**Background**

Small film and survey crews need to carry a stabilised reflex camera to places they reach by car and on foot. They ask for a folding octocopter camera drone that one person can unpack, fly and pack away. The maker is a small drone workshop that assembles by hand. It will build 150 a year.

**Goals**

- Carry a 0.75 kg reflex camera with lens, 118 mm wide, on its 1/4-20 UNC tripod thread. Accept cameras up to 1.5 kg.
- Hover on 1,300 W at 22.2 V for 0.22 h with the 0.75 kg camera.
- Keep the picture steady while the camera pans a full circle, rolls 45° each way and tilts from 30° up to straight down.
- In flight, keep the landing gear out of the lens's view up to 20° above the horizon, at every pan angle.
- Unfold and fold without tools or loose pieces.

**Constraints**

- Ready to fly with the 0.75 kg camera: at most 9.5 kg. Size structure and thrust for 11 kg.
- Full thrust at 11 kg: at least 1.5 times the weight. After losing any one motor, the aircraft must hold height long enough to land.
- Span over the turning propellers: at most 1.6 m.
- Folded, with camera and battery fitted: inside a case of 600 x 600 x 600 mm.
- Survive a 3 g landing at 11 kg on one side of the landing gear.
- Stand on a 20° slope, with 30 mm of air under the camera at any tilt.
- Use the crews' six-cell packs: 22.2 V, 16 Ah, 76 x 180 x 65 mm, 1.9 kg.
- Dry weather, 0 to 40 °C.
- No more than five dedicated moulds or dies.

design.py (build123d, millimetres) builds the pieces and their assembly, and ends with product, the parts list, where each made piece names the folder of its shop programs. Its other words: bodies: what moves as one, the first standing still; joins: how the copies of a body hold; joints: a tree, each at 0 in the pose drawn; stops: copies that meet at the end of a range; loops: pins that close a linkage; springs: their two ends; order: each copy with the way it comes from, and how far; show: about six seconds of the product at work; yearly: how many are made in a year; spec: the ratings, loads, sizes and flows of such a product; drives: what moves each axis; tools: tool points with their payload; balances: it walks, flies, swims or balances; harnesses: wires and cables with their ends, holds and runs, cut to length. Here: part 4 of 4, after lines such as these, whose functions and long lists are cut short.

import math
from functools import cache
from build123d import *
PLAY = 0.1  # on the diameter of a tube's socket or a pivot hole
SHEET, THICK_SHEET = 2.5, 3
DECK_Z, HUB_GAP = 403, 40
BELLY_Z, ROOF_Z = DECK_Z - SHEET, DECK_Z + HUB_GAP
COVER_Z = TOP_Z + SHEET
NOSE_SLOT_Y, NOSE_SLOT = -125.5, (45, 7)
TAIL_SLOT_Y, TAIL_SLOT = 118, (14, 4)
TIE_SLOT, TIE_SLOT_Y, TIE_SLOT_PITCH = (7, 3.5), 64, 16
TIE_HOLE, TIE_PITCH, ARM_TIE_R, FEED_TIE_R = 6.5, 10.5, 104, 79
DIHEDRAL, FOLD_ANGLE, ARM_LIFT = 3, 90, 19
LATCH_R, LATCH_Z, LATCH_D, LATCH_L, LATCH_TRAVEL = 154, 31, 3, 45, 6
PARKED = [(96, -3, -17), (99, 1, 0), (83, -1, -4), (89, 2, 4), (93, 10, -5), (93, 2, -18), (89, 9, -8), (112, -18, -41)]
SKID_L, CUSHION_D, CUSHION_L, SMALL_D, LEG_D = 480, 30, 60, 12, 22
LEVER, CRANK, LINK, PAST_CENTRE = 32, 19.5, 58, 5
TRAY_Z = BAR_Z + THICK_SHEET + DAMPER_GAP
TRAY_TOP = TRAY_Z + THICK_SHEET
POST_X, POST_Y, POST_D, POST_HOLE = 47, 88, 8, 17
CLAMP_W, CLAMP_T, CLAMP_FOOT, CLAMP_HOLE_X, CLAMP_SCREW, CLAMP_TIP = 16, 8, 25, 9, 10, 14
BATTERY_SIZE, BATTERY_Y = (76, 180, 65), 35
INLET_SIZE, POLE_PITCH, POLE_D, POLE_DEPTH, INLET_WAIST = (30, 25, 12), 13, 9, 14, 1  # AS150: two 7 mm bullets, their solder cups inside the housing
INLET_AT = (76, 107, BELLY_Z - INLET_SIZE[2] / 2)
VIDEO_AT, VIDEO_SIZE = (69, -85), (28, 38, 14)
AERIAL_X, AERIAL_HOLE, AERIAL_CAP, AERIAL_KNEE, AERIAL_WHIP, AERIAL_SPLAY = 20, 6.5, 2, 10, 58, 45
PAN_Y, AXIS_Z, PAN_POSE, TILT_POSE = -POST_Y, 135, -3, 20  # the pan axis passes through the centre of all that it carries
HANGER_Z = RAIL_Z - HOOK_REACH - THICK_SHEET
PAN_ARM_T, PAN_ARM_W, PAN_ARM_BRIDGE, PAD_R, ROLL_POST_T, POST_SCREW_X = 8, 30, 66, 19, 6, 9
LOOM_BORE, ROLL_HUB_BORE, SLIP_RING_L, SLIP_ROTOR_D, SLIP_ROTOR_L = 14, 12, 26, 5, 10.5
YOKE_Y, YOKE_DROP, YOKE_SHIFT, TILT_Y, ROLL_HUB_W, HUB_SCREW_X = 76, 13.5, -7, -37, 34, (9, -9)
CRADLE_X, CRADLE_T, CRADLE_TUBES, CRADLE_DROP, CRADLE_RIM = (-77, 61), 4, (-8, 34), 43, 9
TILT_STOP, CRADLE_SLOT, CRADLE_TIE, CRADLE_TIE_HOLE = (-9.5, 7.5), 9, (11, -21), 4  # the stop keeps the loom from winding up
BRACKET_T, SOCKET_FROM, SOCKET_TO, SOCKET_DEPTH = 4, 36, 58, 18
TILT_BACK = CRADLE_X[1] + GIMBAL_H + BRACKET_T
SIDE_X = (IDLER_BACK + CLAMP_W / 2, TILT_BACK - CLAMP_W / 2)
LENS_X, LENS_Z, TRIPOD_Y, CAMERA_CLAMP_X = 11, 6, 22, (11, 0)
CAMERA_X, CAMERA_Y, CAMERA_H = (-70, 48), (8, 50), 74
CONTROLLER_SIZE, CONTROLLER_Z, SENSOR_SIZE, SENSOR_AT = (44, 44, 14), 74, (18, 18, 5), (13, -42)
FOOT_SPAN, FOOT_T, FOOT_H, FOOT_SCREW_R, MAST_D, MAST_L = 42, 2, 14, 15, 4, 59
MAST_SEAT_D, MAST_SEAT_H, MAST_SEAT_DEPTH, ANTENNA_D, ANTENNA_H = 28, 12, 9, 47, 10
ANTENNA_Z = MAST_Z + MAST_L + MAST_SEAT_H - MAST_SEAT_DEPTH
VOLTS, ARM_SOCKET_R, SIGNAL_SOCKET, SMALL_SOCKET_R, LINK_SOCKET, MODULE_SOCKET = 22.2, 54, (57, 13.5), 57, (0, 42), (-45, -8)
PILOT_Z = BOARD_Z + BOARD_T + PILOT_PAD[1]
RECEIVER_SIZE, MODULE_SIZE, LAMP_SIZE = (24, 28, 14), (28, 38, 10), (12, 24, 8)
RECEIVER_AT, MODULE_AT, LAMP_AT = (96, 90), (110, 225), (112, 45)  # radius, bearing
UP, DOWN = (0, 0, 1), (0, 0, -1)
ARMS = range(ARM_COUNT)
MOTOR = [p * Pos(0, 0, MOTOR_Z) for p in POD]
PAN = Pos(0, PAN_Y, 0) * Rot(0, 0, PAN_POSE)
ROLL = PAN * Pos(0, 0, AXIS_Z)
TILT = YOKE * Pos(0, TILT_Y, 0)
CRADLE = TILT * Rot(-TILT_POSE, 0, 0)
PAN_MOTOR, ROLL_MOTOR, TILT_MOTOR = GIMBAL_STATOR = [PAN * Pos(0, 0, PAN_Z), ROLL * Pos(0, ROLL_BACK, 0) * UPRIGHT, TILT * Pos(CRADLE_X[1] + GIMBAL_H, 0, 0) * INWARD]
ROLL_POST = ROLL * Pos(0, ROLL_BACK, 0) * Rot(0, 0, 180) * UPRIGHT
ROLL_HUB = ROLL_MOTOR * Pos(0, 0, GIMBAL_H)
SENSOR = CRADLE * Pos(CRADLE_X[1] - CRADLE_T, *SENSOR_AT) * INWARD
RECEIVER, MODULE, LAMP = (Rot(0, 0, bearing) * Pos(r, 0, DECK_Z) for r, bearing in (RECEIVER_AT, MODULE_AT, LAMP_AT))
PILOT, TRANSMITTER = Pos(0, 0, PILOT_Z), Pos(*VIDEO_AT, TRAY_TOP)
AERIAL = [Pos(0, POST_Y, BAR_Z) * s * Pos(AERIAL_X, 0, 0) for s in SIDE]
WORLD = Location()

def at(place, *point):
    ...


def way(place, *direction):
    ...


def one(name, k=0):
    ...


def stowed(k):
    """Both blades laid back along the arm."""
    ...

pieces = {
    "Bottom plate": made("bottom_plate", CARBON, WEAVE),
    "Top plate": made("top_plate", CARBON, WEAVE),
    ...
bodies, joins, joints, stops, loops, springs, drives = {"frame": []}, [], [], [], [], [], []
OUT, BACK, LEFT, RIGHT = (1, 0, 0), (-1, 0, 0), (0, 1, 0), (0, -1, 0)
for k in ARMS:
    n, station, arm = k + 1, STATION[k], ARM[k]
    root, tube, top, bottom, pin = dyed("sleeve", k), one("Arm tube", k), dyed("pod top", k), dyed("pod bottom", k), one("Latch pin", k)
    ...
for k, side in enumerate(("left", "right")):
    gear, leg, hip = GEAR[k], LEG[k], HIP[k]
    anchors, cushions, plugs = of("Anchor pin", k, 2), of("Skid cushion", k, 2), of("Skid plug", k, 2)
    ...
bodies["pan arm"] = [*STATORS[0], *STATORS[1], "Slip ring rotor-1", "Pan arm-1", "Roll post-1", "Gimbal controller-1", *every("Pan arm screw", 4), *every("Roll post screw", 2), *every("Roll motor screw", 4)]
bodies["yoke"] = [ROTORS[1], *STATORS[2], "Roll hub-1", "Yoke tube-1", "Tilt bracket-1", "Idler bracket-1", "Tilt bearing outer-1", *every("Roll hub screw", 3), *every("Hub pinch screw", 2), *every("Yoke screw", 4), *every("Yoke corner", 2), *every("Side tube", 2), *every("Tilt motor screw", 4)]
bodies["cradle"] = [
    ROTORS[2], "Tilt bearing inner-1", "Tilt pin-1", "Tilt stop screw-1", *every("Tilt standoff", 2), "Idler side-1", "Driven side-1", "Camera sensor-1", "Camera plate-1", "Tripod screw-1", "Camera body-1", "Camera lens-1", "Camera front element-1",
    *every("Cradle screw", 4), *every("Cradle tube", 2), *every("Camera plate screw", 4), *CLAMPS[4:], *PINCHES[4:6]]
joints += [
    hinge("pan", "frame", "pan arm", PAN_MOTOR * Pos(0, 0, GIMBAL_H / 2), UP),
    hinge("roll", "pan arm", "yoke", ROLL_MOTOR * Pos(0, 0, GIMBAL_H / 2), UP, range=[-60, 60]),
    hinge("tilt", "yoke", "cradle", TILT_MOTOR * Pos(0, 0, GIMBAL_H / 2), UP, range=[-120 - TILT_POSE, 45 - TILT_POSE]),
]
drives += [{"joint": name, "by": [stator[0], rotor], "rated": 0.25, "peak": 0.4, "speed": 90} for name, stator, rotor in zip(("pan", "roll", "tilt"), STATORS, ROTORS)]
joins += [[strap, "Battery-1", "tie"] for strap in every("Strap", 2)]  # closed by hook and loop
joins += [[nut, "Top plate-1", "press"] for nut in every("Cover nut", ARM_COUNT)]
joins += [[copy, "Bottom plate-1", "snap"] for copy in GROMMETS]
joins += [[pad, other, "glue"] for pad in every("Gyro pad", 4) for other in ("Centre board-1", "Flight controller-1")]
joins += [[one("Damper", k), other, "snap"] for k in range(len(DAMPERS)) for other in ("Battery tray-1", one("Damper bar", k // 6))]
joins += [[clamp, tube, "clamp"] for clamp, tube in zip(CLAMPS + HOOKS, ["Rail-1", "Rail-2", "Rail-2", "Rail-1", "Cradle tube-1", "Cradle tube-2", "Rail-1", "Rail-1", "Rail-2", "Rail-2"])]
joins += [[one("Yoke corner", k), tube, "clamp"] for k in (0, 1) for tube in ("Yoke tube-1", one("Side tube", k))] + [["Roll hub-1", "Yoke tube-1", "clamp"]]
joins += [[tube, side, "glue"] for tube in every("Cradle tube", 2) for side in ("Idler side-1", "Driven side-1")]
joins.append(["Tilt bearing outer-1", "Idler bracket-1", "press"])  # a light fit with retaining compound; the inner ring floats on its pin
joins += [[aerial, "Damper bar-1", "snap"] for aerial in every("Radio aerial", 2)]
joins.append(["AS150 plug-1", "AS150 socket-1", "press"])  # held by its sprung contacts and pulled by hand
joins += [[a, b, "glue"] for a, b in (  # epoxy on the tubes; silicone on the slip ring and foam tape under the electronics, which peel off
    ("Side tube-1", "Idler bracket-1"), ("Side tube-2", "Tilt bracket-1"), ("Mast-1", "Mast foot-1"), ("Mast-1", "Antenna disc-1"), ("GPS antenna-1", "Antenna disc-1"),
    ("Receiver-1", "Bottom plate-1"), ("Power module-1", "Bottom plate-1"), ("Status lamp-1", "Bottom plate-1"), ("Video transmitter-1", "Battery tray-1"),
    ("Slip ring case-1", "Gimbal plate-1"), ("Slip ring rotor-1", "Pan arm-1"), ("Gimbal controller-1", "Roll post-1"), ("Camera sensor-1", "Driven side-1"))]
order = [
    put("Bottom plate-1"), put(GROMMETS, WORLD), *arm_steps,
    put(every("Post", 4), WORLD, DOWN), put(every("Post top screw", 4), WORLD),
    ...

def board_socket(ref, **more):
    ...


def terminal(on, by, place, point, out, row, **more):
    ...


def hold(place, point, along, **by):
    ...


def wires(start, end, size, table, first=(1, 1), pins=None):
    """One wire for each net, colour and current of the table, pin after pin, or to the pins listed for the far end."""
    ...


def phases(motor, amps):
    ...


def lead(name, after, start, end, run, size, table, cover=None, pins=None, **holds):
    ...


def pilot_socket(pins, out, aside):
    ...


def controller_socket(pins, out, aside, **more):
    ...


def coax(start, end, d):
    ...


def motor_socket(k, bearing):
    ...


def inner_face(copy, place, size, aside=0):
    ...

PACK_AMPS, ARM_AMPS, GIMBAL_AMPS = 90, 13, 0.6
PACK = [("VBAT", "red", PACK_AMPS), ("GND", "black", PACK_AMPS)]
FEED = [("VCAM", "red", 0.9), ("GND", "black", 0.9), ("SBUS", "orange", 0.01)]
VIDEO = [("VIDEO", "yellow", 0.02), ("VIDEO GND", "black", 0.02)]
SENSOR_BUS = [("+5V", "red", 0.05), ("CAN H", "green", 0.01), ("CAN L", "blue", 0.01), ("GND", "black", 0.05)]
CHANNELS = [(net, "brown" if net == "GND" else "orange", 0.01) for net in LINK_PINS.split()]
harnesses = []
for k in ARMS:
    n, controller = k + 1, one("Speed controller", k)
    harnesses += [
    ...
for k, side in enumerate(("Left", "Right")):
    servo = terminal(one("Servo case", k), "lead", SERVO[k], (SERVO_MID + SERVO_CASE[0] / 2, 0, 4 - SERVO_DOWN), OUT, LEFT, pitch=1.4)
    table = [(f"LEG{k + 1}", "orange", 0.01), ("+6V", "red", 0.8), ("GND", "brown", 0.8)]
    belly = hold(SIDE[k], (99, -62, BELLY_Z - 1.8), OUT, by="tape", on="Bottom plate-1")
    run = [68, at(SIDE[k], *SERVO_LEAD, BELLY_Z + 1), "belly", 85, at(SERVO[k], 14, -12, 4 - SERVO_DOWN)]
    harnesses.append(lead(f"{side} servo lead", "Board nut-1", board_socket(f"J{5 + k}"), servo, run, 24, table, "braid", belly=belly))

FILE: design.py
for k, s in enumerate((1, -1)):
    harnesses.append({
        "name": f"Aerial lead {k + 1}", "after": "Post bottom screw-1",
        "ends": {"socket": terminal("Receiver-1", "U.FL", RECEIVER, (RECEIVER_SIZE[0] / 2 - 4, -s * 4, RECEIVER_SIZE[2]), UP, LEFT, exit=way(RECEIVER, *OUT), keyed="either way round"),
                 "aerial": terminal(one("Radio aerial", k), "lead", AERIAL[k], (0, 0, THICK_SHEET + AERIAL_CAP), UP, OUT)},
        "holds": {"slot": hold(WORLD, (s * 4, TAIL_SLOT_Y, BELLY_Z + SHEET / 2), DOWN, by="glue", on="Bottom plate-1"),
                  **{name: hold(WORLD, (s * POST_X, POST_Y + POST_D / 2 + 0.7, TRAY_TOP + z), DOWN, tie=one("Post", k)) for name, z in (("high", 62), ("low", 14))}},
        "runs": [["socket", 24, "slot", 72, "high", 50, "low"], {"via": ["low", 55, [s * (POST_X - 8), POST_Y + 6, TRAY_Z - 8], "aerial"], "cover": "sleeve"}],
        "cables": [coax("socket", "aerial", 1.13)]})

harnesses += [
    lead("Main lead", "Board nut-1", board_socket("J1", out=DOWN), terminal("AS150 socket-1", "solder", Pos(INLET_AT), (-INLET_SIZE[0], 0, 0), BACK, RIGHT, pitch=POLE_PITCH),
         [81, [0, 24, BELLY_Z - 18], "belly", 71], 6, PACK, "braid", belly=hold(WORLD, (0, TIE_SLOT_Y, BELLY_Z - 7.7), LEFT, tie="Bottom plate-1")),
    lead("Battery lead", "AS150 plug-1", terminal("Battery-1", "lead", WORLD, (BATTERY_SIZE[0] / 2, INLET_AT[1], TRAY_TOP + 36), OUT, RIGHT, pitch=8),
         terminal("AS150 socket-1", "AS150", Pos(INLET_AT), (INLET_SIZE[0], 0, 0), OUT, RIGHT, drawn="AS150 plug-1"), [155, [132, INLET_AT[1], TRAY_TOP + 65]], 6, PACK),
    lead("Channel lead", "Flight controller-1", board_socket("J2"), pilot_socket(len(CHANNELS), LEFT, 0), [30], 28, CHANNELS),
    {"name": "Module loom", "after": "Power module-1",
     "ends": {"board": board_socket("J3"), "in": inner_face("Power module-1", MODULE, MODULE_SIZE, -4), "out": inner_face("Power module-1", MODULE, MODULE_SIZE, 4), "pilot": pilot_socket(3, BACK, 8)},
     "holds": {"deck": hold(MODULE, (FEED_TIE_R - MODULE_AT[0], 0, 1.9), OUT, tie="Bottom plate-1")},
     "runs": [{"via": run, "cover": "twisted"} for run in (["board", 65, "deck"], ["pilot", 75, "deck"], ["deck", 20, "in"], ["deck", 20, "out"])],
     "wires": wires("board", "in", 24, [("VAUX", "red", 0.25), ("GND", "black", 0.25)]) + wires("out", "pilot", 26, [("+5V", "red", 0.8), ("GND", "black", 0.8), ("VOLTS", "white", 0.01)])},
    lead("Receiver lead", "Receiver-1", inner_face("Receiver-1", RECEIVER, RECEIVER_SIZE, -8), pilot_socket(4, LEFT, -15), [70], 26, [("+5V", "red", 0.1), ("RADIO", "orange", 0.01), ("TELEMETRY", "white", 0.01), ("GND", "brown", 0.1)], "twisted"),

    lead("Lamp lead", "Status lamp-1", inner_face("Status lamp-1", LAMP, LAMP_SIZE), pilot_socket(5, OUT, 7), [100], 28, [("+5V", "red", 0.1), ("SCL", "orange", 0.01), ("SDA", "orange", 0.01), ("BUZZER", "white", 0.03), ("GND", "brown", 0.1)], "twisted"),
    {"name": "Antenna cable", "after": "Tripod screw-1",
     "ends": {"antenna": terminal("GPS antenna-1", "lead", WORLD, (0, -MAST_SEAT_D / 2 - 3, ANTENNA_Z), DOWN, OUT), "pilot": pilot_socket(6, RIGHT, 12)},
     "holds": {"mast": hold(WORLD, (0, -MAST_D / 2 - 1.8, COVER_Z + 30), DOWN, tie="Mast-1", after="Cover screw-1")},
     "runs": [["antenna", 38, "mast"], {"via": ["mast", 175, [6, -28, COVER_Z + 4], [4, -66, COVER_Z + 3], [4, -82, ROOF_Z - 6], [12, -60, PILOT_Z + 12], "pilot"], "cover": "spiral"}],
     "cables": [{"kind": "4x0.08 cable", "d": 3.3, "from": "antenna", "to": "pilot", "cores": [["+5V", "1", "1", "red", 0.15], ["CAN H", "2", "2", "white", 0.01], ["CAN L", "3", "3", "blue", 0.01], ["GND", "4", "6", "black", 0.15]]}]},
    {"name": "Gimbal feed", "after": "Post bottom screw-1",
     "ends": {"board": board_socket("J4"), "ring": terminal("Slip ring case-1", "lead", WORLD, (0, PAN_Y, HANGER_Z + THICK_SHEET + 2), UP, OUT, pitch=1.3),
              "video": terminal("Video transmitter-1", "JST GH 4", TRANSMITTER, (-VIDEO_SIZE[0] / 2, -13, 6), BACK, LEFT)},
     "holds": {"deck": hold(WORLD, (-6, NOSE_SLOT_Y + 25, DECK_Z + 2.3), RIGHT, by="tape", on="Bottom plate-1"), "post": hold(WORLD, (-POST_X, -POST_Y - POST_D / 2 - 2, TRAY_TOP + 32), DOWN, tie="Post-3"),
               "tray": hold(WORLD, (-24, PAN_Y - 19, TRAY_TOP + 2.3), OUT, by="tape", on="Battery tray-1")},
     "runs": [["board", 70, "deck"], {"via": ["deck", 125, [-10, NOSE_SLOT_Y, BELLY_Z], [-18, NOSE_SLOT_Y, BELLY_Z - 42], [-38, -112, BELLY_Z - 50], "post"], "cover": "red braid"},
              {"via": ["post", 50, "tray"], "cover": "braid"}, {"via": ["tray", 55, "ring"], "cover": "braid"}, {"via": ["tray", 80, "video"], "cover": "twisted"}],
     "wires": wires("board", "ring", 26, FEED) + wires("board", "video", 26, [("VCAM", "red", 0.15), ("GND", "black", 0.15)], (4, 1)) + wires("ring", "video", 26, VIDEO, (4, 3))},
    lead("Slip ring lead", "Gimbal controller-1", terminal("Slip ring rotor-1", "lead", PAN, (0, 0, HANGER_Z + THICK_SHEET - SLIP_RING_L - SLIP_ROTOR_L - PLAY / 2), DOWN, OUT, pitch=1.15),
         controller_socket(5, BACK, -8, fitted_in_place=True), [60, at(PAN_MOTOR, 0, 12, -PAN_ARM_T - 9), "arm", 85, at(ROLL_POST, -34, 90, -6)], 26, FEED + VIDEO, "twisted",
         arm=hold(PAN_MOTOR, (11.5, PAN_ARM_BRIDGE - 15, -PAN_ARM_T - 1.7), LEFT, tie="Pan arm-1")),
    lead("Pan motor lead", "Gimbal controller-1", motor_socket(0, 110), controller_socket(3, OUT, 8, keyed="by the leads' lengths"), [55, "arm", 65, at(ROLL_POST, 32, 100, -2)],
         26, phases("PAN", GIMBAL_AMPS), "twisted", arm=hold(PAN_MOTOR, (-11.5, PAN_ARM_BRIDGE + 15, 1.4), LEFT, tie="Pan arm-1")),
    lead("Roll motor lead", "Gimbal controller-1", motor_socket(1, 150), controller_socket(3, OUT, -14, keyed="by the leads' lengths"), [60], 26, phases("ROLL", GIMBAL_AMPS), "twisted"),
    lead("Tilt motor lead", "Yoke screw-2", controller_socket(3, RIGHT, 11, keyed="by the leads' lengths"), motor_socket(2, 120),
         [14, "post", 160, at(ROLL_POST, 4, 8, ROLL_POST_T + 10), at(ROLL_POST, 0, -2, ROLL_POST_T), at(ROLL_HUB, 0, -2, CLAMP_W), at(ROLL_HUB, 12, -10, CLAMP_W + 12), "cross", 55, "side", 55], 26, phases("TILT", GIMBAL_AMPS), "twisted",
         post=hold(ROLL_POST, (11, 36, ROLL_POST_T + 1.4), RIGHT, tie="Roll post-1"), cross=hold(ROLL, (50, YOKE_Y, -YOKE_DROP - SMALL_D / 2 - 1.4), OUT, tie="Yoke tube-1"),
         side=hold(TILT, (SIDE_X[1], SOCKET_TO + 22, -SMALL_D / 2 - 1.4), RIGHT, tie="Side tube-2")),
    {"name": "Roll loom", "after": "Yoke screw-2",
     "ends": {"controller": controller_socket(6, RIGHT, -11, fitted_in_place=True), "sensor": terminal("Camera sensor-1", "lead", SENSOR, (SENSOR_SIZE[0] / 2, CRADLE_TIE[0] - SENSOR_AT[0], 1.5), OUT, LEFT, pitch=0.9)},
     "holds": {"post": hold(ROLL_POST, (-11, 36, ROLL_POST_T + 1.3), RIGHT, tie="Roll post-1"), "cross": hold(ROLL, (42, YOKE_Y, SMALL_D / 2 + 1.3 - YOKE_DROP), OUT, tie="Yoke tube-1"),
               "side": hold(TILT, (SIDE_X[1], SOCKET_TO + 14, SMALL_D / 2 + 1.3), RIGHT, tie="Side tube-2"), "cradle": hold(CRADLE, (CRADLE_X[1] - CRADLE_T - 1.3, *CRADLE_TIE), DOWN, tie="Driven side-1")},
     "runs": [{"via": ["controller", 14, "post", 160, at(ROLL_POST, -4, 12, ROLL_POST_T + 12), at(ROLL_POST, 0, 2, ROLL_POST_T), at(ROLL_HUB, 0, 2, CLAMP_W), at(ROLL_HUB, 14, 2, CLAMP_W + 14), "cross", 65,
                       "side", 145, at(TILT, TILT_BACK + 6, 36, 10), at(TILT, TILT_BACK + 12, 12, 0), at(TILT, TILT_BACK, 0, 0), at(TILT, CRADLE_X[1], 0, 0), "cradle", 11, "sensor"], "cover": "twisted"}],
     "wires": wires("controller", "sensor", 30, SENSOR_BUS),
     "cables": [{**coax("controller", "sensor", 0.81), "cores": [[net, str(5 + i), str(5 + i), colour, amps] for i, (net, colour, amps) in enumerate(VIDEO)]}]},
    {"name": "Camera lead", "after": "Tripod screw-1",  # the camera's video jack, return on the sleeve
     "ends": {"sensor": terminal("Camera sensor-1", "lead", SENSOR, (SENSOR_SIZE[0] / 2, 6, 3), OUT, LEFT, pitch=1),
              "camera": terminal("Camera body-1", "jack", CRADLE, (CAMERA_X[1], 29, 31), OUT, LEFT, exit=way(CRADLE, *DOWN))},
     "runs": [["sensor", 65, "camera"]],
     "cables": [{**coax("sensor", "camera", 1.13), "cores": [[net, str(1 + i), str(1 + i), colour, amps] for i, (net, colour, amps) in enumerate(VIDEO)]}]},
]


def all_eight(joint, value):
    return {f"{joint} {k + 1}": value for k in ARMS}


def spun(turns):
    return all_eight("rotor", 360 * turns)


SPREAD = {f"blade {k + 1}{'ab'[i]}": -PARKED[k][1 + i] for k in ARMS for i in (0, 1)}
STOWED = {blade: angle for k in ARMS for blade, angle in stowed(k).items()}
LEGS_UP, LEGS_DOWN = ({"left retract": angle, "right retract": angle} for angle in (180 + PAST_CENTRE, 0))
product = {
    "name": "Folding carbon camera octocopter",
    "yearly": 150,
    "pieces": pieces,
    "bodies": bodies,
    "joins": joins,
    "joints": joints,
    "stops": stops,
    "loops": loops,
    "springs": springs,
    "drives": drives,
    "harnesses": harnesses,
    "order": order,
    "balances": True,
    "tools": [{"on": "Camera plate-1", "at": at(CRADLE, LENS_X, 0, LENS_Z), "payload_kg": 0.75}],
    "show": [
        {"move": {**spun(1), **SPREAD}, "seconds": 0.6},
        {"move": {**spun(3), **LEGS_UP, "tilt": -TILT_POSE}, "seconds": 1, "steady": True},
        {"move": {**spun(5), "pan": 80, "roll": 25, "tilt": -90}, "seconds": 1, "steady": True},
        {"move": {**spun(7), "pan": -10, "roll": -25, "tilt": -45}, "seconds": 1, "steady": True},
        {"move": {**spun(9), **LEGS_DOWN, "pan": 0, "roll": 0, "tilt": 0}, "seconds": 1.2},
        {"move": {**STOWED, **all_eight("latch", LATCH_TRAVEL)}, "seconds": 0.7},
        {"move": all_eight("fold", FOLD_ANGLE), "seconds": 1},
        {"move": all_eight("fold", 0), "seconds": 0.8},
        {"move": {**dict.fromkeys(STOWED, 0), **all_eight("latch", 0)}, "seconds": 0.5},
    ],
    # Mass, an estimate: 4.3 kg of aircraft, 1.9 of battery, 1.2 of gimbal, 0.75 of camera and 0.15 of flight controls
    "spec": {"grams": 8300, "volts": VOLTS, "watts": 1300, "run_hours": 0.22, "loads": [{"on": "Motor base-1", "newtons": 26, "way": way(MOTOR[0], *UP), "at": at(MOTOR[0])}]},
}
